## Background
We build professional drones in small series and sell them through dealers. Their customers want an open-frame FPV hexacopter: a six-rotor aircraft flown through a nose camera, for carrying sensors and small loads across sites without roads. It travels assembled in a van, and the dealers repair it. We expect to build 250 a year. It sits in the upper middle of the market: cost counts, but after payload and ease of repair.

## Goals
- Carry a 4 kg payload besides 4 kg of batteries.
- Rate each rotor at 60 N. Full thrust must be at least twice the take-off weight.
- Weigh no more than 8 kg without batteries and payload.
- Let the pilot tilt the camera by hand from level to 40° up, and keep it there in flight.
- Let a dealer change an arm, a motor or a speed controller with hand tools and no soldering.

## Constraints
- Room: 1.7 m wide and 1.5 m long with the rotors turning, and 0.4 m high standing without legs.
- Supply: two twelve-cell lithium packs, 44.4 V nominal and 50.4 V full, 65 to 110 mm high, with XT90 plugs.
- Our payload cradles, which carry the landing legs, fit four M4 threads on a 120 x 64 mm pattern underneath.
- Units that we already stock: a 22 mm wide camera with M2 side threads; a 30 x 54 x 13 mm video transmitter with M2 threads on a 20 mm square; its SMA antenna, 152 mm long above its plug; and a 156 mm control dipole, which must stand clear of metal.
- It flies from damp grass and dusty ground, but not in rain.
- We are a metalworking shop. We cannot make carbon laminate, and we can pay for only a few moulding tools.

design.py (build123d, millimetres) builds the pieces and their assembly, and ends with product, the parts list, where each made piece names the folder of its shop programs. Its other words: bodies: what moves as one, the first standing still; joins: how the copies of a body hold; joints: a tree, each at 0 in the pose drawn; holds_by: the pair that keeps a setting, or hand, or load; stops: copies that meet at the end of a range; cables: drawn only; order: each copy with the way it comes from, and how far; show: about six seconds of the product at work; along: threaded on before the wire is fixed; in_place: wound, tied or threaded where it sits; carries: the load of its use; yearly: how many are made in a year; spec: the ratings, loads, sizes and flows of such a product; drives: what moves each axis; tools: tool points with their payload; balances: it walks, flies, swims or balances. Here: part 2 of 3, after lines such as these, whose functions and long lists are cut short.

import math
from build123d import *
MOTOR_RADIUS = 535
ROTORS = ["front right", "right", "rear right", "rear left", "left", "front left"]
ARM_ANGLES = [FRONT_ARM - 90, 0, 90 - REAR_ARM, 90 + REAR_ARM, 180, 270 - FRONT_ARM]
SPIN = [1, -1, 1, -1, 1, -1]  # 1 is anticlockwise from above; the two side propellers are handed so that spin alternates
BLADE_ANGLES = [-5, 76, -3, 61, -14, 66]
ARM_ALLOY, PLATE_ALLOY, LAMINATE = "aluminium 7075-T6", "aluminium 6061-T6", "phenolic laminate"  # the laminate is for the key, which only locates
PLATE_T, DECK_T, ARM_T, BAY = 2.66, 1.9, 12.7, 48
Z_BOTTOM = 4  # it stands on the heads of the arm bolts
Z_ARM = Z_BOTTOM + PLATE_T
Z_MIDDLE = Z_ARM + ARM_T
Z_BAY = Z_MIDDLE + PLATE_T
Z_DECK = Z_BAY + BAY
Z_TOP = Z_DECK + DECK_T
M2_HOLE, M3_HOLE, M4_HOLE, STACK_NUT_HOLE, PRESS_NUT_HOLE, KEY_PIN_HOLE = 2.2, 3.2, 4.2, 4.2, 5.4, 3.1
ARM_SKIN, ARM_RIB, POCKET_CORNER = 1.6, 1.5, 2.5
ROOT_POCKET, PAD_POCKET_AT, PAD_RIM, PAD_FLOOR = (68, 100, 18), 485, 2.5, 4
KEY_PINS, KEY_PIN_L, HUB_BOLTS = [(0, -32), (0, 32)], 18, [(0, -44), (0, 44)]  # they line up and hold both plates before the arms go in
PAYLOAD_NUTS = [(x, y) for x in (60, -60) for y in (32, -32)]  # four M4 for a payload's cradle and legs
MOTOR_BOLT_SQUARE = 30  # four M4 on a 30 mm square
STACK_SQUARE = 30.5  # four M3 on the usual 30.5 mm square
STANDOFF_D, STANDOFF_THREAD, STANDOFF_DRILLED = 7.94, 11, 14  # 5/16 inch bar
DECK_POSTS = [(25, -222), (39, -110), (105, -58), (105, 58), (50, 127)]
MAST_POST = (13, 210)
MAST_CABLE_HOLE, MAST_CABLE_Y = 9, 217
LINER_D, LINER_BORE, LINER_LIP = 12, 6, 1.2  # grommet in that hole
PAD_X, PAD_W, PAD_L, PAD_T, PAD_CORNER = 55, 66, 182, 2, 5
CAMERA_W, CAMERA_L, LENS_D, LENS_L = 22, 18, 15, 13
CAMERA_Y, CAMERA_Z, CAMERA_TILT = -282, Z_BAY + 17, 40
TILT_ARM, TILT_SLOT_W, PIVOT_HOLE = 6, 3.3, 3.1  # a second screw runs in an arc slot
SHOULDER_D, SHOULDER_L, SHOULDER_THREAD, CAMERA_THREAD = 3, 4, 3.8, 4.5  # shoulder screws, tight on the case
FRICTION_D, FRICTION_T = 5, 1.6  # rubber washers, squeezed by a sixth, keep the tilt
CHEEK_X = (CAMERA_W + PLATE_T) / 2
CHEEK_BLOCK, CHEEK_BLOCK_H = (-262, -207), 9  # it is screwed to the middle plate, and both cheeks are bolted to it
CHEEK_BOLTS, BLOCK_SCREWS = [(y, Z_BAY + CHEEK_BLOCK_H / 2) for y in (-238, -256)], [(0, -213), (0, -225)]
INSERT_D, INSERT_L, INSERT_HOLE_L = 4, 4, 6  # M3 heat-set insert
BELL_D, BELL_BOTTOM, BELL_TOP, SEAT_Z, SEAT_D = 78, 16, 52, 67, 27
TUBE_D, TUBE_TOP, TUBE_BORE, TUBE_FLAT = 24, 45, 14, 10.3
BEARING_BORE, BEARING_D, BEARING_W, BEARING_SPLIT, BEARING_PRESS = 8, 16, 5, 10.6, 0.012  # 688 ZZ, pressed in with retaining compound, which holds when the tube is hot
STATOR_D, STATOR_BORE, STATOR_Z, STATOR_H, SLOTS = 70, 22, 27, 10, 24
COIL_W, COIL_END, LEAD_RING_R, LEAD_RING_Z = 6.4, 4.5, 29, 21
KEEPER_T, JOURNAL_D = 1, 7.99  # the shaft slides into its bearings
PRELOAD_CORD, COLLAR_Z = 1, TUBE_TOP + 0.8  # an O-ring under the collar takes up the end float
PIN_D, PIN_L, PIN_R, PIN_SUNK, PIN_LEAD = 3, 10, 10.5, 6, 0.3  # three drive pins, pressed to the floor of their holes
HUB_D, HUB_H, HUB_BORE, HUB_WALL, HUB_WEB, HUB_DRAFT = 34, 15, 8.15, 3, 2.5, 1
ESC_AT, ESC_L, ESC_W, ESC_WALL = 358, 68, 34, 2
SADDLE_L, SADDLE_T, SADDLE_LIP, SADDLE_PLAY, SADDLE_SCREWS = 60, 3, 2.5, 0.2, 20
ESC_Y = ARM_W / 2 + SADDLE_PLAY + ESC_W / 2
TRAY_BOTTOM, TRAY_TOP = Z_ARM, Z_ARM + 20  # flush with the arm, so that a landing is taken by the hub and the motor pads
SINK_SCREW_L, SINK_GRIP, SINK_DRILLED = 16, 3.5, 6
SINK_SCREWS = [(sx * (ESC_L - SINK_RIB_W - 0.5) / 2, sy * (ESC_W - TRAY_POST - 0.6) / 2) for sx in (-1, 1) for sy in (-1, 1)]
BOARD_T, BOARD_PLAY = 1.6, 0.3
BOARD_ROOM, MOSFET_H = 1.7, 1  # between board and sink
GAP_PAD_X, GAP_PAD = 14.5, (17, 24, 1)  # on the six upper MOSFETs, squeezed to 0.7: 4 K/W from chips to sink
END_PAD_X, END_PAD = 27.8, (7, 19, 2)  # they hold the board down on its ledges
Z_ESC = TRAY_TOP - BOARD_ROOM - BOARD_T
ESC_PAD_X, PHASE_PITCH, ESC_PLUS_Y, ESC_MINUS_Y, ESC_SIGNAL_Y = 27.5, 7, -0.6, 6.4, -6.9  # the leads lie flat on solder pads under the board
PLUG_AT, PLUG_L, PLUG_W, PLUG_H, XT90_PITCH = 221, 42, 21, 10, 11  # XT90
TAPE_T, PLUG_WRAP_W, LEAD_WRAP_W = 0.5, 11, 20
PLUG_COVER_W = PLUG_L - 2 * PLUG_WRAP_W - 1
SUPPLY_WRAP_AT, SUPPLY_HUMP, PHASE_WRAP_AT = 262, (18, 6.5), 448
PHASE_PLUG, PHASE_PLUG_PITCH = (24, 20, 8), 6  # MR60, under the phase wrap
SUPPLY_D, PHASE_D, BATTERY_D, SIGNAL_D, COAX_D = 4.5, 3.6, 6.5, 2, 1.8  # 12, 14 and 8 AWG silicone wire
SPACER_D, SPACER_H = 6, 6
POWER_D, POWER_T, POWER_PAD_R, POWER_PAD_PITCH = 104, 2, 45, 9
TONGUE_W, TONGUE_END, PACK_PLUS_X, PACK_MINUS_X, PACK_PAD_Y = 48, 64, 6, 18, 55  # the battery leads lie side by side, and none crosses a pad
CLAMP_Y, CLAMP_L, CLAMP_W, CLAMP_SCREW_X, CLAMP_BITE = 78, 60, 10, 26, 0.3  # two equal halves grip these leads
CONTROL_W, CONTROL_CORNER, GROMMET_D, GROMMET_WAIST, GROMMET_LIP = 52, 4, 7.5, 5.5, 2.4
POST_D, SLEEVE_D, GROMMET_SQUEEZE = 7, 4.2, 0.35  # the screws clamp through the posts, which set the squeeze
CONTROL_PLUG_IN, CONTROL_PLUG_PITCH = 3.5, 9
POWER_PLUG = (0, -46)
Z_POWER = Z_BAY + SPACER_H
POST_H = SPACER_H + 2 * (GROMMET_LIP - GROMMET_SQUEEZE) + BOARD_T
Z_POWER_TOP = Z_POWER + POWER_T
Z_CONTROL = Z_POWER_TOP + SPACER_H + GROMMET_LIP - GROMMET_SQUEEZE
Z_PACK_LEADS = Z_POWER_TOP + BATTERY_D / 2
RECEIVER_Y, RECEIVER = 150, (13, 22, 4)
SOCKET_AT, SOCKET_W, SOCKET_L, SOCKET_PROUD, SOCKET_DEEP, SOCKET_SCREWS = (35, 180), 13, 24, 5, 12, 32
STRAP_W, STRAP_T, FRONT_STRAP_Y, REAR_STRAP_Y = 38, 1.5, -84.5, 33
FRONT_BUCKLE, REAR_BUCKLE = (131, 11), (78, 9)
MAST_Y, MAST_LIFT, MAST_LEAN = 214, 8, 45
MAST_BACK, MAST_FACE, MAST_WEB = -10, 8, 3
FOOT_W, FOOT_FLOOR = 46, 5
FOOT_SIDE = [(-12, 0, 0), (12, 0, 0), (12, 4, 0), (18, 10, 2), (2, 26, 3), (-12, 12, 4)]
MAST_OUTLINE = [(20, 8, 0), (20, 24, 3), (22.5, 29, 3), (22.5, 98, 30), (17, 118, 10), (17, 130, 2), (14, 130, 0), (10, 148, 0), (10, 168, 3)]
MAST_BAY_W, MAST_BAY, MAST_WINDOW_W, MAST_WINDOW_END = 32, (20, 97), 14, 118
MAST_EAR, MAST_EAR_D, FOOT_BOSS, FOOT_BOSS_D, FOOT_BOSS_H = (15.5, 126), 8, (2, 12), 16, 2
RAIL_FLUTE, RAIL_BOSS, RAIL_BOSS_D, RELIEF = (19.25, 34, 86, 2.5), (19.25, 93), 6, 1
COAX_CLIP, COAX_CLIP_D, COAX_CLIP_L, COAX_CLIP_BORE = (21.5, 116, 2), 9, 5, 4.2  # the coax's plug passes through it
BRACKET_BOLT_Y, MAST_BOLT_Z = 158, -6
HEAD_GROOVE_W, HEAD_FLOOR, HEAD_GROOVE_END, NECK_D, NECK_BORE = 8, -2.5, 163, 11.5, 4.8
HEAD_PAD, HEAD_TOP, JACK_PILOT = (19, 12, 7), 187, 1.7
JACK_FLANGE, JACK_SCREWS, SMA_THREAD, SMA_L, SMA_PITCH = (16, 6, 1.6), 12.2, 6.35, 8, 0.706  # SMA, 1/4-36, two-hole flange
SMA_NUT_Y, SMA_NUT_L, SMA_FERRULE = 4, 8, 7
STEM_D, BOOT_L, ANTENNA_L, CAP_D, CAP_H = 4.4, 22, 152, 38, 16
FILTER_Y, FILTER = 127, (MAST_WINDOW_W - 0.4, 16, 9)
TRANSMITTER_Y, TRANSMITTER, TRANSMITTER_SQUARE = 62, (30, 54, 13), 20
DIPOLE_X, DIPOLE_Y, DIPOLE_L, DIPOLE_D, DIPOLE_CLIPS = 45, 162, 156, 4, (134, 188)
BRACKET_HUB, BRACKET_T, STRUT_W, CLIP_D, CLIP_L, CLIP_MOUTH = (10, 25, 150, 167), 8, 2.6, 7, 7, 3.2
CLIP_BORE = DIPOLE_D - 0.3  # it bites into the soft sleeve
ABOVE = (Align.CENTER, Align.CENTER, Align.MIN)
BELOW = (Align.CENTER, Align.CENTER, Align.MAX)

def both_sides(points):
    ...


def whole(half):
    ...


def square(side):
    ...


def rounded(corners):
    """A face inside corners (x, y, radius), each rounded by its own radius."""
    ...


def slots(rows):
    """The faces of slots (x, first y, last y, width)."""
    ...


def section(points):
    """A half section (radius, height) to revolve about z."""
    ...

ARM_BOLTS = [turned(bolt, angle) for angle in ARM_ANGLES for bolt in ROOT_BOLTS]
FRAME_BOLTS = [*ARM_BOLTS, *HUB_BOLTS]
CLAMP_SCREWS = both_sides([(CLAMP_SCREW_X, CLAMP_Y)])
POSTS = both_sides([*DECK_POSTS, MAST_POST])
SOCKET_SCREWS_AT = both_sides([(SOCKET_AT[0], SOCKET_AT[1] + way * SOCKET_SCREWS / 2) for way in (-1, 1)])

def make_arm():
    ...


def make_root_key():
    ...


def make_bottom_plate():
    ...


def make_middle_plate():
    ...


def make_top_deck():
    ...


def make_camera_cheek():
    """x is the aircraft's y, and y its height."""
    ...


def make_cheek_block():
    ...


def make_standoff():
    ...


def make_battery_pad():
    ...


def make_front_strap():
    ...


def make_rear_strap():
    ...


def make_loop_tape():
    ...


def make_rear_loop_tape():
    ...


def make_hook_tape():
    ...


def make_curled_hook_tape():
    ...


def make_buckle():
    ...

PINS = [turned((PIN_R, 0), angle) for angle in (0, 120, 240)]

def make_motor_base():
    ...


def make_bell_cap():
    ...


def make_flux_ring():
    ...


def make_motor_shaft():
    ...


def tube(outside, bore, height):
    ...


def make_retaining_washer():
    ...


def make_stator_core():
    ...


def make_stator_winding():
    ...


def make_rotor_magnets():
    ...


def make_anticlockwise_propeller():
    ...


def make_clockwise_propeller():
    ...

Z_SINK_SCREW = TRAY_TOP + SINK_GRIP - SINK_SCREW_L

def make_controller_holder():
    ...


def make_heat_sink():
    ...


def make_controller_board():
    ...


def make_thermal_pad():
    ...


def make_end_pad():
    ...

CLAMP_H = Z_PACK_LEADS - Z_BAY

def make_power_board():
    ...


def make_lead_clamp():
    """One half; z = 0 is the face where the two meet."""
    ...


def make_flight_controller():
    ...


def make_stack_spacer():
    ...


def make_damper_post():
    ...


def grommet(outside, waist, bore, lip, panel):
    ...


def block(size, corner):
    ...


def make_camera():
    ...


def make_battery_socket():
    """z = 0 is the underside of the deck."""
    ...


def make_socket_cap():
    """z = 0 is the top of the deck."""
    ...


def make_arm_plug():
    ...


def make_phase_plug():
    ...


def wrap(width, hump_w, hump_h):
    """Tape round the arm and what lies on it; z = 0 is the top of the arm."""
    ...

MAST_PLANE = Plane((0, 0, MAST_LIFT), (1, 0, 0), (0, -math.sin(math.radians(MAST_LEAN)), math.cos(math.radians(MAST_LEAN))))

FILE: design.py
def make_mast():
    top = Plane(MAST_PLANE.from_local_coords((0, HEAD_TOP, 0)), (1, 0, 0), -MAST_PLANE.y_dir)
    with BuildPart() as mast:
        extrude(Plane.YZ * rounded(FOOT_SIDE), FOOT_W / 2, both=True)
        extrude(MAST_PLANE.offset(MAST_BACK) * rounded(whole(MAST_OUTLINE)), MAST_FACE - MAST_BACK)
        with BuildSketch(top):
            Circle(NECK_D / 2)
        extrude(amount=HEAD_TOP - HEAD_GROOVE_END)
        with BuildSketch(top):
            SlotOverall(*HEAD_PAD[:2])
        extrude(amount=HEAD_PAD[2])
        with Locations(Location((0, *FOOT_BOSS), (0, 90, 0))):
            Cylinder(FOOT_BOSS_D / 2, FOOT_W + 2 * FOOT_BOSS_H)
        with BuildSketch(MAST_PLANE.offset(MAST_BACK)):
            with Locations(*both_sides([MAST_EAR])):
                Circle(MAST_EAR_D / 2)
            with Locations(*both_sides([RAIL_BOSS])):
                Circle(RAIL_BOSS_D / 2)
        extrude(amount=MAST_FACE - MAST_BACK + RELIEF)
        extrude([MAST_PLANE.offset(MAST_FACE) * flute for flute in slots(both_sides([RAIL_FLUTE]))], -RELIEF, mode=Mode.SUBTRACT)
        with Locations(MAST_PLANE), Locations(Location(COAX_CLIP, (90, 0, 0))):
            Cylinder(COAX_CLIP_D / 2, COAX_CLIP_L)
            Cylinder(COAX_CLIP_BORE / 2, COAX_CLIP_L, mode=Mode.SUBTRACT)
        with BuildSketch(MAST_PLANE.offset(MAST_BACK + MAST_WEB)):
            with Locations((0, sum(MAST_BAY) / 2)):
                RectangleRounded(MAST_BAY_W, MAST_BAY[1] - MAST_BAY[0], 3)
            with Locations((0, MAST_BAY[0])):  # cable way
                Rectangle(MAST_CABLE_HOLE - 1, 2 * MAST_BAY[0] - 4)
        extrude(amount=MAST_FACE - MAST_BACK - MAST_WEB, mode=Mode.SUBTRACT)
        with BuildSketch(MAST_PLANE):
            with Locations((0, MAST_WINDOW_END)):
                Rectangle(MAST_WINDOW_W, MAST_WINDOW_END - MAST_BAY[1] + 2, align=(Align.CENTER, Align.MAX))
            with Locations((0, TRANSMITTER_Y)), Locations(*square(TRANSMITTER_SQUARE)):
                Circle(M2_HOLE / 2 + 0.1)
        extrude(amount=-MAST_BACK, both=True, mode=Mode.SUBTRACT)
        with BuildSketch(MAST_PLANE.offset(HEAD_FLOOR)):
            with Locations((0, MAST_WINDOW_END)):
                Rectangle(HEAD_GROOVE_W, HEAD_GROOVE_END - MAST_WINDOW_END, align=(Align.CENTER, Align.MIN))
                Rectangle(MAST_WINDOW_W, FILTER[1] + 2, align=(Align.CENTER, Align.MIN))
        extrude(amount=MAST_FACE - HEAD_FLOOR, mode=Mode.SUBTRACT)
        with BuildSketch(top):
            Circle(NECK_BORE / 2)
        extrude(amount=HEAD_TOP - HEAD_GROOVE_END, mode=Mode.SUBTRACT)
        with BuildSketch(top):
            with GridLocations(JACK_SCREWS, 0, 2, 1):
                Circle(JACK_PILOT / 2)
        extrude(amount=HEAD_PAD[2], mode=Mode.SUBTRACT)
        with Locations(MAST_PLANE), Locations(Location((0, BRACKET_BOLT_Y, MAST_BOLT_Z), (0, 90, 0))):
            Hole(M3_HOLE / 2 + 0.1)
        with Locations(*[(x, y - MAST_Y, FOOT_FLOOR + 25) for x, y in both_sides([MAST_POST])]):
            CounterBoreHole(M4_HOLE / 2 + 0.1, 4.2, 25)
        with Locations((0, MAST_CABLE_Y - MAST_Y)):
            Cylinder(MAST_CABLE_HOLE / 2, 2 * MAST_LIFT, align=ABOVE, mode=Mode.SUBTRACT)
            Cylinder(LINER_D / 2 + 0.3, LINER_LIP + 0.3, align=ABOVE, mode=Mode.SUBTRACT)
    return mast.part


def make_dipole_bracket():
    x0, x1, y0, y1 = BRACKET_HUB
    with BuildPart() as bracket:
        with BuildSketch(Plane.XY.offset(MAST_BOLT_Z)):
            with Locations((x0, y0)):
                Rectangle(x1 - x0, y1 - y0, align=Align.MIN)
        extrude(amount=BRACKET_T / 2, both=True)
        with BuildSketch(Plane.XY.offset(MAST_BOLT_Z)):
            for clip, y in zip(DIPOLE_CLIPS, (y0 + STRUT_W / 2, y1 - STRUT_W / 2)):
                for x in (x0 + STRUT_W, x1 - STRUT_W / 2):
                    SlotArc(Edge.make_line((x, y), (DIPOLE_X - CLIP_D / 2, clip)), STRUT_W)
        extrude(amount=STRUT_W / 2 + 0.5, both=True)
        with Locations(*[Location((DIPOLE_X, y, MAST_BOLT_Z), (90, 0, 0)) for y in DIPOLE_CLIPS]):
            Cylinder(CLIP_D / 2, CLIP_L)
            Cylinder(CLIP_BORE / 2, 2 * CLIP_L, mode=Mode.SUBTRACT)
            Box(CLIP_D, CLIP_MOUTH, CLIP_L, align=(Align.MIN, Align.CENTER, Align.CENTER), mode=Mode.SUBTRACT)
        with Locations(Location((x1, BRACKET_BOLT_Y, MAST_BOLT_Z), (0, 90, 0))):
            Hole(M3_HOLE / 2 + 0.1, x1 - x0)
    return bracket.part


def make_dipole():
    with BuildPart() as dipole:
        Cylinder(DIPOLE_D / 2, DIPOLE_L)
        Cylinder(DIPOLE_D / 2 + 1.5, 12)
        fillet(dipole.edges().filter_by(GeomType.CIRCLE).filter_by(lambda edge: edge.radius > DIPOLE_D / 2), 1)
    return dipole.part


def make_video_transmitter():
    width, length, height = TRANSMITTER
    with BuildPart() as transmitter:
        add(block(TRANSMITTER, 2))
        with Locations((0, length / 6, height)), GridLocations(5, 0, 5, 1):  # cooling fins
            Box(2.6, 2 * length / 3, 4, align=BELOW, mode=Mode.SUBTRACT)
        with Locations(*square(TRANSMITTER_SQUARE)):
            Hole(1, 4)
    return transmitter.part


def make_antenna_jack():
    with BuildPart() as jack:
        with BuildSketch():
            SlotOverall(*JACK_FLANGE[:2])
            with GridLocations(JACK_SCREWS, 0, 2, 1):
                Circle(1.25, mode=Mode.SUBTRACT)
        extrude(amount=JACK_FLANGE[2])
        Cylinder(SMA_THREAD / 2, JACK_FLANGE[2] + SMA_L, align=ABOVE)
        Cylinder(2, 10, align=BELOW)
    return jack.part


def make_antenna_plug():
    with BuildPart() as plug:
        with BuildSketch():
            RegularPolygon(4, 6, major_radius=False)
        extrude(amount=SMA_NUT_L)
        Cylinder(3.6, SMA_NUT_L + SMA_FERRULE, align=ABOVE)
        Hole(SMA_THREAD / 2, JACK_FLANGE[2] + SMA_L - SMA_NUT_Y)
    return plug.part


def make_video_antenna():
    stem, under = STEM_D / 2, ANTENNA_L - CAP_H
    with BuildPart() as antenna:
        revolve(Plane.XZ * rounded([(0, 0, 0), (3.6, 0, 0), (stem, BOOT_L, 0), (stem, under - 12, 0), (stem + 1, under - 8, 0), (stem + 1, under, 0),
                                    (CAP_D / 2, under, 2), (CAP_D / 2 - 2, ANTENNA_L, 5), (0, ANTENNA_L, 0)]), Axis.Z)
    return antenna.part


# ---------------------------------------------------------------- standard parts
CAP_HEADS = {2: (3.8, 1.5), 3: (5.5, 2.5), 4: (7, 3)}  # ISO 4762: head, key
BUTTON_HEADS = {3: (5.7, 1.65, 2), 4: (7.6, 2.2, 2.5)}  # ISO 7380: head, height, key


def screw(d, length, head, height, key, dome):
    with BuildPart() as part:
        revolve(Plane.XZ * rounded([(0, -length, 0), (d / 2, -length, 0), (d / 2, 0, 0), (head / 2, 0, 0), (head / 2, height * (0.25 if dome else 0.9), 0),
                                    *([(head * 0.4, height * 0.7, 0), (head * 0.27, height, 0)] if dome else [(head * 0.45, height, 0)]), (0, height, 0)]), Axis.Z)
        with BuildSketch(Plane.XY.offset(height)):
            RegularPolygon(key / 2, 6, major_radius=False)
        extrude(amount=-0.55 * height, mode=Mode.SUBTRACT)
    return part.part


def cap_screw(d, length):
    return screw(d, length, CAP_HEADS[d][0], d, CAP_HEADS[d][1], False)


def button_screw(d, length):
    return screw(d, length, *BUTTON_HEADS[d], True)


def make_camera_screw():
    with BuildPart() as part:
        add(screw(2, SHOULDER_L + SHOULDER_THREAD, FRICTION_D, 2, 2, False))
        Cylinder(SHOULDER_D / 2, SHOULDER_L, align=BELOW)
    return part.part


def make_preload_ring():
    with BuildPart() as ring:
        Torus((BEARING_BORE + PRELOAD_CORD) / 2, PRELOAD_CORD / 2)
    return ring.part


def nut(d, flats, hexagon, height):
    with BuildPart() as part:
        with BuildSketch():
            RegularPolygon(flats / 2, 6, major_radius=False)
        extrude(amount=hexagon)
        Cylinder(flats * 0.46, height, align=ABOVE)
        Hole(d / 2)
    return part.part


def clinch_nut(d, shank, body, height):
    with BuildPart() as part:
        revolve(section([(d / 2, -0.9), (shank / 2, -0.9), (shank / 2, 0), (body / 2, 0), (body / 2, height), (d / 2, height)]), Axis.Z)
    return part.part


def make_insert():
    with BuildPart() as insert:
        Cylinder(INSERT_D / 2, INSERT_L, align=BELOW)
        Hole(1.5)
    return insert.part


def dowel(length):
    with BuildPart() as pin:
        Cylinder(PIN_D / 2, length, align=ABOVE)
        chamfer(pin.edges().filter_by(GeomType.CIRCLE), PIN_LEAD)
    return pin.part


# ---------------------------------------------------------------- places
FLIP = Rot(180, 0, 0)
ARMS = [Rot(0, 0, angle) for angle in ARM_ANGLES]
MOTORS = [arm * Pos(MOTOR_RADIUS, 0, Z_MIDDLE) for arm in ARMS]
BELLS = [motor * Rot(0, 0, blade - angle) for motor, blade, angle in zip(MOTORS, BLADE_ANGLES, ARM_ANGLES)]
HOLDERS = [arm * Pos(ESC_AT, 0, 0) for arm in ARMS]
PLUGS = [arm * Pos(PLUG_AT, 0, Z_MIDDLE) for arm in ARMS]
MAST = Pos(0, MAST_Y, Z_TOP) * MAST_PLANE.location
UP_MAST = Rot(-90, 0, 0)
CAMERA = Pos(0, CAMERA_Y, CAMERA_Z)
STACK = square(STACK_SQUARE)
BEARING_ZS = (0, TUBE_TOP - BEARING_W)
M3_WASHER_T, M8_WASHER_T = 0.5, 1.6
CAMERA_SCREWS = [CAMERA * Location((side * (CAMERA_W / 2 + PLATE_T), y, 0), (0, side * 90, 0)) for side in (1, -1) for y in (0, TILT_ARM)]
TAPED_OVER, HALF_TAPED = (0, 2), 1  # arms whose plug is covered

if __name__ == "__main__":
    arm, standoff, cheek, pad, buckle, socket = make_arm(), make_standoff(), make_camera_cheek(), make_battery_pad(), make_buckle(), make_battery_socket()
    base, cap, flux_ring, shaft, keeper = make_motor_base(), make_bell_cap(), make_flux_ring(), make_motor_shaft(), make_retaining_washer()
    core, winding, magnets, pin = make_stator_core(), make_stator_winding(), make_rotor_magnets(), dowel(PIN_L)
    inner_ring, outer_ring = tube(BEARING_SPLIT, BEARING_BORE, BEARING_W), tube(BEARING_D, BEARING_SPLIT + 0.4, BEARING_W)
    anticlockwise, clockwise = make_anticlockwise_propeller(), make_clockwise_propeller()
    holder, sink, esc, gap_pad, plug = make_controller_holder(), make_heat_sink(), make_controller_board(), make_thermal_pad(), make_arm_plug()
    plug_wrap, plug_cover = wrap(PLUG_WRAP_W, PLUG_W, PLUG_H), wrap(PLUG_COVER_W, PLUG_W, PLUG_H)
    supply_wrap, phase_wrap = wrap(LEAD_WRAP_W, *SUPPLY_HUMP), wrap(LEAD_WRAP_W, *PHASE_PLUG[1:])
    key_pin, phase_plug, lead_clamp = dowel(KEY_PIN_L), make_phase_plug(), make_lead_clamp()
    spacer, damper_post, damper = make_stack_spacer(), make_damper_post(), grommet(GROMMET_D, GROMMET_WAIST, SLEEVE_D, GROMMET_LIP, BOARD_T)
    end_pad, preload_ring, camera_screw, socket_cap = make_end_pad(), make_preload_ring(), make_camera_screw(), make_socket_cap()
    friction_washer, m3_washer = tube(FRICTION_D, SHOULDER_D, FRICTION_T), tube(7, M3_HOLE, M3_WASHER_T)
    press_nut, stack_nut, insert = clinch_nut(4, PRESS_NUT_HOLE, 7.9, 2), clinch_nut(3, STACK_NUT_HOLE, 6.3, 1.5), make_insert()
    m4_bolt, m4_motor, m4_button, m4_short, m4_long = cap_screw(4, 20), cap_screw(4, 12), button_screw(4, 10), button_screw(4, 8), button_screw(4, 16)
    m3_stack, m3_clamp, m3_cheek, m3_saddle, m3_short = cap_screw(3, 25), cap_screw(3, 30), cap_screw(3, 35), button_screw(3, 10), button_screw(3, 6)
    m2_short, m2_long, jack_screw = cap_screw(2, 6), cap_screw(2, SINK_SCREW_L), screw(2.2, 6.5, 4.2, 1.8, 1.2, True)
    m3_lock, m8_lock, m8_washer = nut(3, 5.5, 2.4, 4), nut(8, 13, 6.8, 9.2), tube(16, 8.4, M8_WASHER_T)
    assembly = Compound(children=[
        Pos(0, 0, Z_BOTTOM) * make_bottom_plate(),  # Bottom plate-1
        Pos(0, 0, Z_ARM) * make_root_key(),  # Root key-1
        *[Pos(x, y, Z_BAY - KEY_PIN_L) * key_pin for x, y in KEY_PINS],  # Key pin
        *[place * Pos(0, 0, Z_ARM) * arm for place in ARMS],  # Arm
        Pos(0, 0, Z_MIDDLE) * make_middle_plate(),  # Middle plate-1
        *[Pos(x, y, Z_BAY) * press_nut for x, y in FRAME_BOLTS],  # Press nut
        *[Pos(x, y, Z_ARM) * press_nut for x, y in PAYLOAD_NUTS],  # Payload nut
        *[Pos(x, y, Z_BOTTOM) * FLIP * m4_bolt for x, y in HUB_BOLTS],  # Hub bolt
        *[Pos(x, y, Z_BOTTOM) * FLIP * m4_bolt for x, y in ARM_BOLTS],  # Arm bolt
        *[Pos(x, y, Z_BAY) * standoff for x, y in POSTS],  # Standoff
        *[Pos(x, y, Z_MIDDLE) * FLIP * m4_button for x, y in POSTS],  # Standoff screw
        Pos(0, 0, Z_DECK) * make_top_deck(),  # Top deck-1
        Pos(0, MAST_CABLE_Y, Z_DECK - LINER_LIP) * grommet(LINER_D, MAST_CABLE_HOLE, LINER_BORE, LINER_LIP, DECK_T),  # Cable grommet-1
        *[Pos(x, y, Z_TOP) * m4_button for x, y in both_sides(DECK_POSTS)],  # Deck screw
        *[Plane.YZ.offset(side * CHEEK_X - PLATE_T / 2).location * cheek for side in (1, -1)],  # Camera cheek
        Pos(0, 0, Z_BAY) * make_cheek_block(),  # Cheek block-1
        *[Pos(x, y, Z_BAY) * FLIP * insert for x, y in BLOCK_SCREWS],  # Block insert
        *[Pos(x, y, Z_MIDDLE) * FLIP * m3_short for x, y in BLOCK_SCREWS],  # Block screw
        *[Location((CHEEK_X + PLATE_T / 2, y, z), (0, 90, 0)) * m3_cheek for y, z in CHEEK_BOLTS],  # Cheek bolt
        *[Location((-CHEEK_X - PLATE_T / 2, y, z), (0, -90, 0)) * m3_lock for y, z in CHEEK_BOLTS],  # Cheek nut
        CAMERA * make_camera(),  # Camera-1
        *[place * friction_washer for place in CAMERA_SCREWS],  # Camera washer
        *[place * Pos(0, 0, SHOULDER_L - PLATE_T) * camera_screw for place in CAMERA_SCREWS],  # Camera screw
        *[Pos(side * PAD_X, 0, Z_TOP) * pad for side in (1, -1)],  # Battery pad
        *[Pos(x, y, Z_DECK) * socket for x, y in both_sides([SOCKET_AT])],  # Battery socket
        *[Pos(x, y, Z_TOP) * m3_short for x, y in SOCKET_SCREWS_AT],  # Socket screw
        *[Pos(x, y, Z_TOP) * socket_cap for x, y in both_sides([SOCKET_AT])],  # Socket cap
        Pos(0, FRONT_STRAP_Y, Z_TOP) * make_front_strap(),  # Front strap-1
        Pos(0, REAR_STRAP_Y, Z_TOP) * make_rear_strap(),  # Rear strap-1
        *[Pos(x, y, Z_TOP + z) * buckle for (x, z), y in ((FRONT_BUCKLE, FRONT_STRAP_Y), (REAR_BUCKLE, REAR_STRAP_Y))],  # Buckle
        Pos(0, FRONT_STRAP_Y, Z_TOP) * make_loop_tape(),  # Loop tape-1
        Pos(0, REAR_STRAP_Y, Z_TOP) * make_rear_loop_tape(),  # Rear loop tape-1
        Pos(0, FRONT_STRAP_Y, Z_TOP) * make_hook_tape(),  # Hook tape-1
        Pos(0, REAR_STRAP_Y, Z_TOP) * make_curled_hook_tape(),  # Curled hook tape-1
        *[Pos(x, y, Z_MIDDLE) * FLIP * stack_nut for x, y in STACK],  # Stack nut
        *[Pos(x, y, Z_MIDDLE) * FLIP * stack_nut for x, y in CLAMP_SCREWS],  # Clamp nut
        *[Pos(0, CLAMP_Y, Z_PACK_LEADS) * half * lead_clamp for half in (FLIP, Location())],  # Lead clamp
        *[Pos(x, y, Z_PACK_LEADS + CLAMP_H) * m3_clamp for x, y in CLAMP_SCREWS],  # Clamp screw
        *[Pos(x, y, Z_POWER - SPACER_H) * spacer for x, y in STACK],  # Stack spacer
        *[Pos(x, y, Z_POWER_TOP) * damper_post for x, y in STACK],  # Damper post
        Pos(0, 0, Z_POWER) * make_power_board(),  # Power board-1
        Pos(0, 0, Z_CONTROL) * make_flight_controller(),  # Flight controller-1
        *[Pos(x, y, Z_CONTROL - GROMMET_LIP) * damper for x, y in STACK],  # Grommet
        *[Pos(x, y, Z_POWER_TOP + POST_H) * m3_washer for x, y in STACK],  # Stack washer
        *[Pos(x, y, Z_POWER_TOP + POST_H + M3_WASHER_T) * m3_stack for x, y in STACK],  # Stack screw
        Pos(0, RECEIVER_Y, Z_BAY) * block(RECEIVER, 1),  # Receiver-1
        Pos(0, MAST_Y, Z_TOP) * make_mast(),  # Mast-1
        *[Pos(x, y, Z_TOP + FOOT_FLOOR) * m4_long for x, y in both_sides([MAST_POST])],  # Mast screw
        MAST * make_dipole_bracket(),  # Dipole bracket-1
        MAST * Location((-BRACKET_HUB[0], BRACKET_BOLT_Y, MAST_BOLT_Z), (0, -90, 0)) * cap_screw(3, 40),  # Mast bolt-1
        MAST * Location((BRACKET_HUB[1], BRACKET_BOLT_Y, MAST_BOLT_Z), (0, 90, 0)) * m3_lock,  # Mast nut-1
        MAST * Pos(DIPOLE_X, DIPOLE_Y, MAST_BOLT_Z) * UP_MAST * make_dipole(),  # Dipole-1
        MAST * Pos(0, TRANSMITTER_Y, MAST_BACK + MAST_WEB) * make_video_transmitter(),  # Video transmitter-1
        *[MAST * Pos(x, TRANSMITTER_Y + y, MAST_BACK) * FLIP * m2_short for x, y in square(TRANSMITTER_SQUARE)],  # Transmitter screw
        MAST * Pos(0, FILTER_Y, HEAD_FLOOR) * block(FILTER, 1),  # Antenna filter-1
        MAST * Pos(0, HEAD_TOP, 0) * UP_MAST * make_antenna_jack(),  # Antenna jack-1
        *[MAST * Pos(side * JACK_SCREWS / 2, HEAD_TOP + JACK_FLANGE[2], 0) * UP_MAST * jack_screw for side in (1, -1)],  # Jack screw
        MAST * Pos(0, HEAD_TOP + SMA_NUT_Y, 0) * UP_MAST * make_antenna_plug(),  # Antenna plug-1
        MAST * Pos(0, HEAD_TOP + SMA_NUT_Y + SMA_NUT_L + SMA_FERRULE, 0) * UP_MAST * make_video_antenna(),  # Video antenna-1
        *[place * base for place in MOTORS],  # Motor base
        *[place * Pos(x, y, -PAD_FLOOR) * FLIP * m4_motor for place in MOTORS for x, y in square(MOTOR_BOLT_SQUARE)],  # Motor screw
        *[place * Pos(0, 0, z) * outer_ring for place in MOTORS for z in BEARING_ZS],  # Bearing outer ring
        *[place * Pos(0, 0, z) * inner_ring for place in BELLS for z in BEARING_ZS],  # Bearing inner ring
        *[place * core for place in MOTORS],  # Stator core
        *[place * winding for place in MOTORS],  # Stator winding
        *[place * magnets for place in BELLS],  # Rotor magnets
        *[place * flux_ring for place in BELLS],  # Flux ring
        *[place * cap for place in BELLS],  # Bell cap
        *[place * shaft for place in BELLS],  # Motor shaft
        *[place * Pos(0, 0, (TUBE_TOP + COLLAR_Z) / 2) * preload_ring for place in BELLS],  # Preload ring
        *[place * Pos(x, y, SEAT_Z - PIN_SUNK) * pin for place in BELLS for x, y in PINS],  # Drive pin
        *[place * Pos(0, 0, -KEEPER_T) * keeper for place in BELLS],  # Retaining washer
        *[place * Pos(0, 0, -KEEPER_T) * FLIP * m4_short for place in BELLS],  # Retaining screw
        *[place * Pos(0, 0, SEAT_Z) * anticlockwise for place in BELLS[0::2]],  # Anticlockwise propeller
        *[place * Pos(0, 0, SEAT_Z) * clockwise for place in BELLS[1::2]],  # Clockwise propeller
        *[place * Pos(0, 0, SEAT_Z + HUB_H) * m8_washer for place in BELLS],  # Propeller washer
        *[place * Pos(0, 0, SEAT_Z + HUB_H + M8_WASHER_T) * m8_lock for place in BELLS],  # Propeller nut
        *[place * holder for place in HOLDERS],  # Controller holder
        *[place * Pos(0, ESC_Y, Z_ESC) * esc for place in HOLDERS],  # Controller board
        *[place * Pos(GAP_PAD_X, ESC_Y, Z_ESC + BOARD_T + MOSFET_H) * gap_pad for place in HOLDERS],  # Thermal pad
        *[place * Pos(way * END_PAD_X, ESC_Y, Z_ESC + BOARD_T) * end_pad for place in HOLDERS for way in (-1, 1)],  # End pad
        *[place * Pos(0, ESC_Y, TRAY_TOP) * sink for place in HOLDERS],  # Heat sink
        *[place * Pos(x, ESC_Y + y, Z_SINK_SCREW) * FLIP * m2_long for place in HOLDERS for x, y in SINK_SCREWS],  # Sink screw
        *[place * Pos(way * SADDLE_SCREWS / 2, 0, Z_MIDDLE + SADDLE_T) * m3_saddle for place in HOLDERS for way in (-1, 1)],  # Holder screw
        *[place * Pos(way * SADDLE_SCREWS / 2, 0, Z_MIDDLE - ARM_SKIN) * FLIP * m3_lock for place in HOLDERS for way in (-1, 1)],  # Holder nut
        *[place * plug for place in PLUGS],  # Arm plug
        *[place * Pos(way * (PLUG_L - PLUG_WRAP_W) / 2, 0, 0) * plug_wrap for place in PLUGS for way in (-1, 1)],  # Plug wrap

        PLUGS[HALF_TAPED] * Pos((PLUG_COVER_W - PLUG_WRAP_W) / 2, 0, 0) * plug_wrap,  # Plug wrap-13
        *[PLUGS[k] * plug_cover for k in TAPED_OVER],  # Plug cover wrap
        *[place * Pos(SUPPLY_WRAP_AT, 0, Z_MIDDLE) * supply_wrap for place in ARMS],  # Supply wrap
        *[place * Pos(PHASE_WRAP_AT, 0, Z_MIDDLE) * phase_plug for place in ARMS],  # Phase plug
        *[place * Pos(PHASE_WRAP_AT, 0, Z_MIDDLE) * phase_wrap for place in ARMS],  # Phase wrap
    ])


# ---------------------------------------------------------------- the product
def made(folder, material, finish, **more):
    return {"folder": folder, "material": material, "finish": finish, **more}


def bought(name, finish, material, grams, **more):
    return {"bought": name, "finish": finish, "material": material, "grams": grams, **more}


def fastener(name, finish="blackened steel"):
    return {"bought": name, "finish": finish}


def thread(d, pitch, start, end, male=False):
    return {"male": male, "d": d, "pitch": pitch, "from": list(start), "to": list(end)}


def copies(name, count, of=0):
    """The names of count copies: those of arm number of, where each arm has so many."""
    return [f"{name}-{of * count + k + 1}" for k in range(count)]


def one(name, of=0):
    return copies(name, 1, of)[0]


def propeller(k):
    return one("Anticlockwise propeller" if SPIN[k] > 0 else "Clockwise propeller", k // 2)


def spot(place, *point):
    return [round(v, 2) for v in (place * Pos(*point)).position]


def heading(place, *way):
    return [round(v, 4) for v in ((place * Pos(*way)).position - place.position).normalized()]


def put(names, way=(0, 0, 1), travel=30):
    return {"put": [names] if isinstance(names, str) else names, "from": list(way), "travel": travel}


def first(*names):
    return {"put": list(names)}


def cable(d, colour, *stretches):
    """Each stretch is a place and its points (x, y, z, direction) in that place's frame."""
    return {"d": d, "finish": INSULATION[colour], "through": [["frame", spot(place, *point[:3]), heading(place, *point[3])] for place, *points in stretches for point in points]}


HERE, OUT, UP, DOWN, AFT, FORE = Location(), (1, 0, 0), (0, 0, 1), (0, 0, -1), (0, 1, 0), (0, -1, 0)
BLACK_METAL, BLACK_NYLON, WEBBING = "black anodised", "#1b1b1d plastic", "#1e1f20 fabric"
TAPE, STATOR, ANTENNA = "cloth harness tape, wound on", "wound stator 7010, 24 slots, 170 rpm/V, 50.4 V 30 A", "5.8 GHz circular antenna with SMA plug"
INSULATION = {"red": "#e0301c plastic", "yellow": "#f09a20 plastic", "black": "black rubber", "grey": "#b8b8b8 plastic"}
SIX = range(len(ROTORS))


def rotor_copies(k):
    singles = ["Motor shaft", "Preload ring", "Bell cap", "Flux ring", "Rotor magnets", "Retaining washer", "Retaining screw", "Propeller washer", "Propeller nut"]
    return [*(one(name, k) for name in singles), propeller(k), *copies("Drive pin", 3, k), *copies("Bearing inner ring", 2, k)]


def pads(k):
    return [one("Thermal pad", k), *copies("End pad", 2, k)]


def arm_joins(k):
    return [*([ring, one("Motor base", k), how] for ring in copies("Bearing outer ring", 2, k) for how in ("press", "glue")),
            *([name, one("Bell cap", k), "press"] for name in (one("Motor shaft", k), one("Flux ring", k), *copies("Drive pin", 3, k))),
            [one("Stator core", k), one("Motor base", k), "glue"], [one("Rotor magnets", k), one("Flux ring", k), "glue"],
            [one("Retaining screw", k), one("Motor shaft", k), "glue"], *([name, one("Motor base", k), "glue"] for name in copies("Motor screw", 4, k)),
            *([name, one("Heat sink", k), "glue"] for name in pads(k)),
            *([tape, one("Arm", k), "glue"] for tape in wraps(k)),
            *([tape, one("Arm plug", k), "glue"] for tape in copies("Plug wrap", 2, k)), [one("Phase wrap", k), one("Phase plug", k), "glue"]]


def wraps(k):
    extra = [one("Plug cover wrap", TAPED_OVER.index(k))] if k in TAPED_OVER else ["Plug wrap-13"] * (k == HALF_TAPED)
    return [*copies("Plug wrap", 2, k), one("Supply wrap", k), one("Phase wrap", k), *extra]


def arm_steps(k):
    lower, upper = zip(copies("Bearing outer ring", 2, k), copies("Bearing inner ring", 2, k))
    bell, motor, controller = (f"{ROTORS[k]} {name}" for name in ("bell", "motor", "controller"))
    # Bell and propeller are balanced to G6.3. The motor's leads end in one half of the phase plug.
    return [{"group": bell, "steps": [first(one("Bell cap", k)), put(one("Motor shaft", k), DOWN, 60), put(copies("Drive pin", 3, k), UP, 40),
                                      put(one("Flux ring", k), DOWN, 50), put(one("Rotor magnets", k), DOWN, 45), put(one("Preload ring", k), DOWN, 50)]},
            {"group": motor, "steps": [first(one("Motor base", k)), put(list(lower), DOWN, 10), put(list(upper), UP, 10),
                                       put([one("Stator core", k), one("Stator winding", k)]), put("@" + bell, UP, 50),
                                       put(one("Retaining washer", k), DOWN, 10), put(one("Retaining screw", k), DOWN, 15)]},
            put("@" + motor), put(copies("Motor screw", 4, k), DOWN),
            # The board comes with its six leads on, and these drop into the tray's open windows; it is coated against damp after soldering.
            {"group": controller, "steps": [first(one("Controller holder", k)), put(one("Controller board", k)), put(pads(k)),
                                            put(one("Heat sink", k)), put(copies("Sink screw", 4, k), DOWN)]},
            put("@" + controller), put(copies("Holder screw", 2, k)), put(copies("Holder nut", 2, k), DOWN, 20),
            put([one("Arm plug", k), one("Phase plug", k)]), {"put": wraps(k), "in_place": "wound"}]


def control_plug(k):
    """Where the signal socket of rotor k lies on the flight controller."""
    side = 1 if k < 3 else -1
    return (side * (CONTROL_W / 2 - CONTROL_PLUG_IN), side * (k % 3 - 1) * CONTROL_PLUG_PITCH)


def arm_cables(k):
    arm, esc_in, esc_out = ARMS[k], ESC_AT - ESC_PAD_X, ESC_AT + ESC_PAD_X
    plug_z, laid, under = Z_MIDDLE + PLUG_H / 2, Z_MIDDLE + SUPPLY_D / 2, Z_ESC - SUPPLY_D / 2
    found = []
    for colour, side, pad_y in (("red", -1, ESC_PLUS_Y), ("black", 1, ESC_MINUS_Y)):
        found.append(cable(SUPPLY_D, colour, (arm, (POWER_PAD_R, side * POWER_PAD_PITCH / 2, Z_POWER_TOP + SUPPLY_D / 2, OUT), (130, side * 3, Z_BAY + 24, OUT),
                                              (PLUG_AT - PLUG_L / 2, side * XT90_PITCH / 2, plug_z, OUT))))
        found.append(cable(SUPPLY_D, colour, (arm, (PLUG_AT + PLUG_L / 2, side * XT90_PITCH / 2, plug_z, OUT), (SUPPLY_WRAP_AT + 6, side * 2.6 + 2, laid, OUT),
                                              (297 - side * 2, 19 + side * 3, laid + 4, (1, 0.9, 0)), (esc_in - 6, ESC_Y + pad_y, under, OUT), (esc_in, ESC_Y + pad_y, under, OUT))))
    x, y = control_plug(k)
    aside = -PLUG_W / 2 - SIGNAL_D / 2 - 0.3
    found.append(cable(SIGNAL_D, "yellow", (HERE, (x, y, Z_CONTROL + BOARD_T + SIGNAL_D / 2, (x, 0, 0))),
                       (arm, (75, -9, Z_BAY + 22, OUT), (135, -10, Z_BAY + 17, (1, 0, -0.2)), (PLUG_AT - PLUG_L / 2 - 3, aside, Z_MIDDLE + 1.2, OUT), (PLUG_AT + PLUG_L / 2 + 1, aside, Z_MIDDLE + 1.2, OUT),
                        (SUPPLY_WRAP_AT + 10, -6, Z_MIDDLE + 1.5, (1, 0.3, 0)), (302, 12, laid + 2, (1, 0.9, 0)),
                        (esc_in - 6, ESC_Y + ESC_SIGNAL_Y, Z_ESC - SIGNAL_D / 2, OUT), (esc_in, ESC_Y + ESC_SIGNAL_Y, Z_ESC - SIGNAL_D / 2, OUT))))
    plug_l, plug_z = PHASE_PLUG[0], Z_MIDDLE + PHASE_PLUG[2] / 2
    for phase in (-1, 0, 1):
        y, pin_y, low, under = phase * (PHASE_D + 0.4), phase * PHASE_PLUG_PITCH, Z_MIDDLE + PHASE_D / 2 + 0.2, Z_ESC - PHASE_D / 2
        found.append(cable(PHASE_D, "black", (arm, (esc_out, ESC_Y + phase * PHASE_PITCH, under, OUT), (esc_out + 7, ESC_Y + phase * PHASE_PITCH, under, OUT),
                                              (414 + phase * 2.5, ESC_Y / 2 + phase * 4.5, plug_z, (1, -1.6, 0)), (PHASE_WRAP_AT - plug_l / 2, pin_y, plug_z, OUT))))
        found.append(cable(PHASE_D, "black", (arm, (PHASE_WRAP_AT + plug_l / 2, pin_y, plug_z, OUT), (MOTOR_RADIUS - LEAD_RING_R - 14, y, low, OUT),
                                              (MOTOR_RADIUS - LEAD_RING_R, y, Z_MIDDLE + 16, UP), (MOTOR_RADIUS - LEAD_RING_R, y, Z_MIDDLE + LEAD_RING_Z, UP))))
    return found


def battery_cables():
    found, (x, y), top = [], SOCKET_AT, Z_DECK - SOCKET_DEEP - 3
    for side in (-1, 1):
        for colour, pad_x, way, drop in (("red", PACK_PLUS_X, -1, top - Z_PACK_LEADS), ("black", PACK_MINUS_X, 1, top - Z_BAY - BATTERY_D / 2 - 0.5)):
            pin_y = y + way * XT90_PITCH / 2
            found.append(cable(BATTERY_D, colour, (HERE, (side * x, pin_y, top, DOWN), (side * (x - 2 + 2 * way), pin_y - drop, top - drop, (-side * (0.3 - 0.2 * way), -1, 0)),
                                                   *((side * pad_x, at, Z_PACK_LEADS, FORE) for at in (CLAMP_Y + CLAMP_W, PACK_PAD_Y)))))
    return found


CONTROL_EDGE, ON_CONTROL = CONTROL_W / 2 - CONTROL_PLUG_IN, Z_CONTROL + BOARD_T + 1.5
OVER_CLAMP = Z_PACK_LEADS + CLAMP_H + 3
BODY_CABLES = [
    cable(3, "black", (HERE, (*POWER_PLUG, Z_POWER_TOP + 1.5, FORE), (0, -61, Z_BAY + 23, UP), (0, -47, Z_BAY + 36, AFT), (0, -CONTROL_EDGE, ON_CONTROL, AFT))),
    {"d": 2.5, "finish": "black rubber", "through": [["frame", [-CONTROL_PLUG_PITCH, -CONTROL_EDGE, ON_CONTROL], list(FORE)], ["frame", [-6, -130, Z_BAY + 8], list(FORE)],
                                                     ["frame", [0, CHEEK_BLOCK[1], Z_BAY + CHEEK_BLOCK_H + 3], list(FORE)], ["camera", [0, CAMERA_Y + CAMERA_L / 2, CAMERA_Z + 4], list(FORE)]]},
    cable(2.5, "black", (HERE, (CONTROL_PLUG_PITCH / 2, CONTROL_EDGE, ON_CONTROL, AFT), (3, CLAMP_Y, OVER_CLAMP, AFT), (0, RECEIVER_Y - RECEIVER[1] / 2, Z_BAY + 2, AFT))),
    cable(3, "black", (HERE, (-CONTROL_PLUG_PITCH / 2, CONTROL_EDGE, ON_CONTROL, AFT), (-4, CLAMP_Y, OVER_CLAMP, AFT), (-4, 190, Z_BAY + 25, AFT), (-1.2, MAST_CABLE_Y, Z_DECK - 1, UP), (-1.2, MAST_CABLE_Y, Z_TOP + 6, UP)),
          (MAST, (-1.8, 22, -1, AFT), (-1.8, TRANSMITTER_Y - TRANSMITTER[1] / 2, -1, AFT))),
    cable(COAX_D, "grey", (HERE, (0, RECEIVER_Y + RECEIVER[1] / 2, Z_BAY + 2, AFT), (2, 205, Z_BAY + 16, (0, 1, 1)), (1.6, MAST_CABLE_Y, Z_DECK - 1, UP), (1.6, MAST_CABLE_Y, Z_TOP + 6, UP)),
          (MAST, (2, 20, 4, (0, 1, 0.7)), (12, 33, 10.5, (1, 0.8, 0)), (26, 52, 6, (0, 1, -0.2)), (24.5, 98, 2, (-0.1, 1, 0)), (*COAX_CLIP, AFT), (28, 137, 1, (1, 0.3, 0)), (52, 128, 0, OUT), (66, 145, -3, AFT),
           (DIPOLE_X + DIPOLE_D / 2 + 1.5, DIPOLE_Y, MAST_BOLT_Z, (-1, 0, 0)))),
    cable(COAX_D, "black", (MAST, (0, TRANSMITTER_Y + TRANSMITTER[1] / 2, 0, AFT), (0, FILTER_Y - FILTER[1] / 2, 0, AFT))),
    cable(COAX_D, "black", (MAST, (0, FILTER_Y + FILTER[1] / 2, 0, AFT), (0, HEAD_TOP - 10, 0, AFT))),
]
MAST_UP, MAST_OUT, MAST_IN = heading(MAST, *AFT), heading(MAST, *UP), heading(MAST, *DOWN)
PRESSED_FROM_ABOVE = [*copies("Press nut", len(FRAME_BOLTS)), *copies("Key pin", len(KEY_PINS))]
PRESSED_FROM_BELOW = [*copies("Stack nut", len(STACK)), *copies("Clamp nut", len(CLAMP_SCREWS))]
CLOSURES = [("Loop tape-1", "Front strap-1"), ("Hook tape-1", "Front strap-1"), ("Rear loop tape-1", "Rear strap-1"), ("Curled hook tape-1", "Rear strap-1")]
THRUST, FULL_RPM = 60, 6600


def spinning(turns):
    return {name + " rotor": 360 * turns for name in ROTORS}


product = {
    "name": "FPV hexacopter, 17 inch",
    "yearly": 250,
    "pieces": {
        "Bottom plate": made("bottom_plate", PLATE_ALLOY, BLACK_METAL),
        "Root key": made("root_key", LAMINATE, "#3a3b3d plastic"),
        "Arm": made("arm", ARM_ALLOY, BLACK_METAL),
        "Middle plate": made("middle_plate", PLATE_ALLOY, BLACK_METAL),
        "Top deck": made("top_deck", PLATE_ALLOY, "#4a4b4e anodised"),
        "Camera cheek": made("camera_cheek", PLATE_ALLOY, BLACK_METAL),
        "Cheek block": made("cheek_block", "PA12", BLACK_NYLON),
        "Lead clamp": made("lead_clamp", "PA12", BLACK_NYLON),
        "Standoff": made("standoff", "aluminium 6061-T6", BLACK_METAL, threads=[thread(4, 0.7, (0, 0, 0), (0, 0, STANDOFF_THREAD)), thread(4, 0.7, (0, 0, BAY), (0, 0, BAY - STANDOFF_THREAD))]),
        "Battery pad": made("battery_pad", "rubber EPDM", "#424345 rubber"),
        "Front strap": made("front_strap", "fabric", WEBBING),
        "Rear strap": made("rear_strap", "fabric", WEBBING),
        "Stack spacer": made("stack_spacer", "acetal (POM)", BLACK_NYLON),
        "Damper post": made("damper_post", "aluminium 6061-T6", "aluminium"),
        "Power board": made("power_board", "FR4", "black plastic"),
        "Flight controller": made("flight_controller", "FR4", "black plastic"),
        "Mast": made("mast", "PA12", BLACK_NYLON),
        "Dipole bracket": made("dipole_bracket", "PA12", BLACK_NYLON),
        "Motor base": made("motor_base", "aluminium 6061-T6", BLACK_METAL),
        "Bell cap": made("bell_cap", "aluminium 7075-T6", BLACK_METAL),
        "Flux ring": made("flux_ring", "mild steel S235", "#242426 paint"),
        "Motor shaft": made("motor_shaft", "stainless steel 420", "stainless steel"),
        "Retaining washer": made("retaining_washer", "brass C360", "brass"),
        "Anticlockwise propeller": made("anticlockwise_propeller", "PA6-GF30", "#38393b plastic"),
        "Clockwise propeller": made("clockwise_propeller", "PA6-GF30", "#38393b plastic"),
        "Controller holder": made("controller_holder", "PA6-GF30", BLACK_NYLON),
        "Controller board": made("controller_board", "FR4", "green plastic"),
        "End pad": made("end_pad", "silicone", "grey rubber"),
        "Heat sink": made("heat_sink", "aluminium 6063-T6", BLACK_METAL),
        "Thermal pad": bought("thermal gap pad, ceramic-filled silicone 6 W/m K, 17 x 24 x 1", "grey rubber", "silicone", 1.3),
        "Buckle": bought("welded rectangular ring for 38 mm webbing, 4 mm wire", "stainless steel", "stainless steel 304", 11),
        "Loop tape": bought("sew-on loop tape, 38 mm", WEBBING, "fabric", 2),
        "Rear loop tape": bought("sew-on loop tape, 38 mm, on the rear strap", WEBBING, "fabric", 3),
        "Hook tape": bought("sew-on hook tape, 38 mm", WEBBING, "fabric", 2),
        "Curled hook tape": bought("sew-on hook tape, 38 mm, on the open tail", WEBBING, "fabric", 2),
        "Stator core": bought(STATOR, "#55585a paint", "electrical steel M270-35A", 98),
        "Stator winding": bought(STATOR, "#9a3c22 paint", "copper", 54),
        "Rotor magnets": bought("motor rotor magnet set, 28 arcs N45SH 10 x 6.4 x 2.2 in a spacer comb", "nickel", "neodymium", 30),
        "Bearing outer ring": {"bought": "BEARING 688"},
        "Bearing inner ring": {"bought": "BEARING 688"},
        "Camera": bought("FPV camera 22 mm, 5 V 0.6 W", "black plastic", "ABS", 12,
                         threads=[thread(2, 0.4, (side * CAMERA_W / 2, y, 0), (side * (CAMERA_W / 2 - CAMERA_THREAD), y, 0)) for side in (1, -1) for y in (0, TILT_ARM)]),
        "Receiver": bought("900 MHz control receiver, 5 V 0.5 W", "black plastic", "FR4", 2),
        "Dipole": bought("900 MHz T dipole antenna", "black rubber", "TPE", 4),
        "Video transmitter": bought("5.8 GHz video transmitter with heat sink, 12 V 10 W", BLACK_METAL, "aluminium", 28,
                                    threads=[thread(2, 0.4, (x, y, 0), (x, y, 4)) for x, y in square(TRANSMITTER_SQUARE)]),
        "Antenna filter": bought("5.8 GHz band-pass filter", "nickel", "brass", 5),
        "Antenna jack": bought("SMA flange jack", "gold", "brass", 3, threads=[thread(SMA_THREAD, SMA_PITCH, (0, 0, JACK_FLANGE[2]), (0, 0, JACK_FLANGE[2] + SMA_L), True)]),
        "Antenna plug": bought(ANTENNA, "gold", "brass", 3, threads=[thread(SMA_THREAD, SMA_PITCH, (0, 0, 0), (0, 0, JACK_FLANGE[2] + SMA_L - SMA_NUT_Y))]),
        "Video antenna": bought(ANTENNA, "black plastic", "ABS", 14),
        "Battery socket": bought("XT90 panel connector, 90 A, 120 A peak", "#e0b428 plastic", "PA6", 10,
                                 threads=[thread(3, 0.5, (0, way * SOCKET_SCREWS / 2, 0), (0, way * SOCKET_SCREWS / 2, -4)) for way in (-1, 1)]),
        "Arm plug": bought("XT90 in-line connector pair, 90 A", "#f0d018 plastic", "PA6", 15),
        "Phase plug": bought("MR60 three-pole connector pair, 60 A", "black plastic", "PA6", 8),
        "Plug wrap": bought(TAPE + ", 11 mm", WEBBING, "fabric", 0.4),
        "Plug cover wrap": bought(TAPE + ", 19 mm", WEBBING, "fabric", 0.7),
        "Supply wrap": bought(TAPE + ", 20 mm, on the supply leads", WEBBING, "fabric", 0.7),
        "Phase wrap": bought(TAPE + ", 20 mm, on the phase leads", WEBBING, "fabric", 0.7),
        "Grommet": bought("damping grommet for a 5.5 hole", "black rubber", "silicone", 0.2),
        "Cable grommet": bought("cable grommet for a 9 hole", "black rubber", "rubber EPDM", 0.3),
        "Socket cap": bought("silicone cap for an XT90 panel connector", "#e0301c rubber", "silicone", 1),
        "Camera washer": bought("rubber washer 3 x 5 x 1.6", "black rubber", "rubber EPDM", 0.03),
        "Camera screw": bought("M2 shoulder screw, shoulder 3 x 4", "blackened steel", "steel", 0.6,
                               threads=[thread(2, 0.4, (0, 0, -SHOULDER_L), (0, 0, -SHOULDER_L - SHOULDER_THREAD), True)]),
        "Preload ring": {"bought": "ORING 8x1"},
        "Press nut": {"bought": "CLINCH M4"},
        "Payload nut": {"bought": "CLINCH M4"},
        "Stack nut": {"bought": "CLINCH M3"},
        "Clamp nut": {"bought": "CLINCH M3"},
        "Block insert": {"bought": "INSERT M3x4"},
        "Drive pin": {"bought": "ISO2338 3x10"},
        "Key pin": {"bought": "ISO2338 3x18"},
        "Arm bolt": fastener("ISO4762 M4x20"),
        "Hub bolt": fastener("ISO4762 M4x20"),
        "Motor screw": fastener("ISO4762 M4x12"),
        "Standoff screw": fastener("ISO7380 M4x10"),
        "Deck screw": fastener("ISO7380 M4x10"),
        "Mast screw": fastener("ISO7380 M4x16"),
        "Retaining screw": fastener("ISO7380 M4x8"),
        "Stack screw": fastener("ISO4762 M3x25"),
        "Clamp screw": fastener("ISO4762 M3x30"),
        "Cheek bolt": fastener("ISO4762 M3x35"),
        "Block screw": fastener("ISO7380 M3x6"),
        "Mast bolt": fastener("ISO4762 M3x40"),
        "Holder screw": fastener("ISO7380 M3x10", "stainless steel"),
        "Socket screw": fastener("ISO7380 M3x6"),
        "Transmitter screw": fastener("ISO4762 M2x6"),
        "Sink screw": fastener("ISO4762 M2x16"),
        "Jack screw": fastener("TAPPING 2.2x6.5"),
        "Mast nut": fastener("ISO10511 M3"),
        "Cheek nut": fastener("ISO10511 M3"),
        "Holder nut": fastener("ISO10511 M3"),
        "Propeller nut": fastener("ISO7040 M8"),
        "Stack washer": fastener("ISO7089 M3"),
        "Propeller washer": fastener("ISO7089 M8"),
    },
    "bodies": {"frame": ["Bottom plate-1"], **{ROTORS[k] + " rotor": rotor_copies(k) for k in SIX}, "camera": ["Camera-1", *copies("Camera screw", 4), *copies("Camera washer", 4)]},
    # Screws in metal that have no lock nut go in with thread lock. Pads, tape, receiver and filter are self-adhesive.
    "joins": [*([name, "Middle plate-1", "press"] for name in (*PRESSED_FROM_ABOVE, *PRESSED_FROM_BELOW)),
              *([name, "Bottom plate-1", "press"] for name in copies("Payload nut", len(PAYLOAD_NUTS))),
              *([name, "Cheek block-1", "press"] for name in copies("Block insert", len(BLOCK_SCREWS))),
              *([name, "Top deck-1", "glue"] for name in copies("Battery pad", 2)),
              *([*pair, "press"] for pair in zip(copies("Socket cap", 2), copies("Battery socket", 2))),
              # A strap runs through two deck slots. One end is doubled round its buckle and box-stitched; the other folds back through it and closes on hook and loop.
              ["Front strap-1", "Top deck-1", "tie"], ["Rear strap-1", "Top deck-1", "tie"],
              *([*pair, "sew"] for pair in CLOSURES),
              ["Receiver-1", "Middle plate-1", "glue"], ["Antenna filter-1", "Mast-1", "glue"], ["Dipole-1", "Dipole bracket-1", "snap"],
              *(join for k in SIX for join in arm_joins(k))],
    "joints": [*({"name": ROTORS[k] + " rotor", "type": "hinge", "on": "frame", "moves": ROTORS[k] + " rotor", "at": spot(MOTORS[k], 0, 0, STATOR_Z), "axis": [0, 0, SPIN[k]]} for k in SIX),
               {"name": "camera tilt", "type": "hinge", "on": "frame", "moves": "camera", "at": [0, CAMERA_Y, CAMERA_Z], "axis": [-1, 0, 0], "range": [0, CAMERA_TILT],
                "holds_by": ["Camera washer-2", "Camera cheek-1"]}],
    "stops": [{"joint": "camera tilt", "at": at, "between": ["Camera screw-2", "Camera cheek-1"]} for at in (0, CAMERA_TILT)],
    # 170 rpm/V is 0.056 N m an ampere: 16 A for good, 35 A at full power. Full speed takes 38.8 V and 0.15 ohm another 5.3 V, of the packs' 44.4 V.
    "drives": [{"joint": ROTORS[k] + " rotor", "by": [one("Stator core", k), one("Rotor magnets", k)], "rated": 0.9, "peak": 1.96, "speed": FULL_RPM * 6, "brake": False} for k in SIX],
    "tools": [{"on": "Bottom plate-1", "at": [0, 0, Z_BOTTOM], "payload_kg": 4}],
    "balances": True,
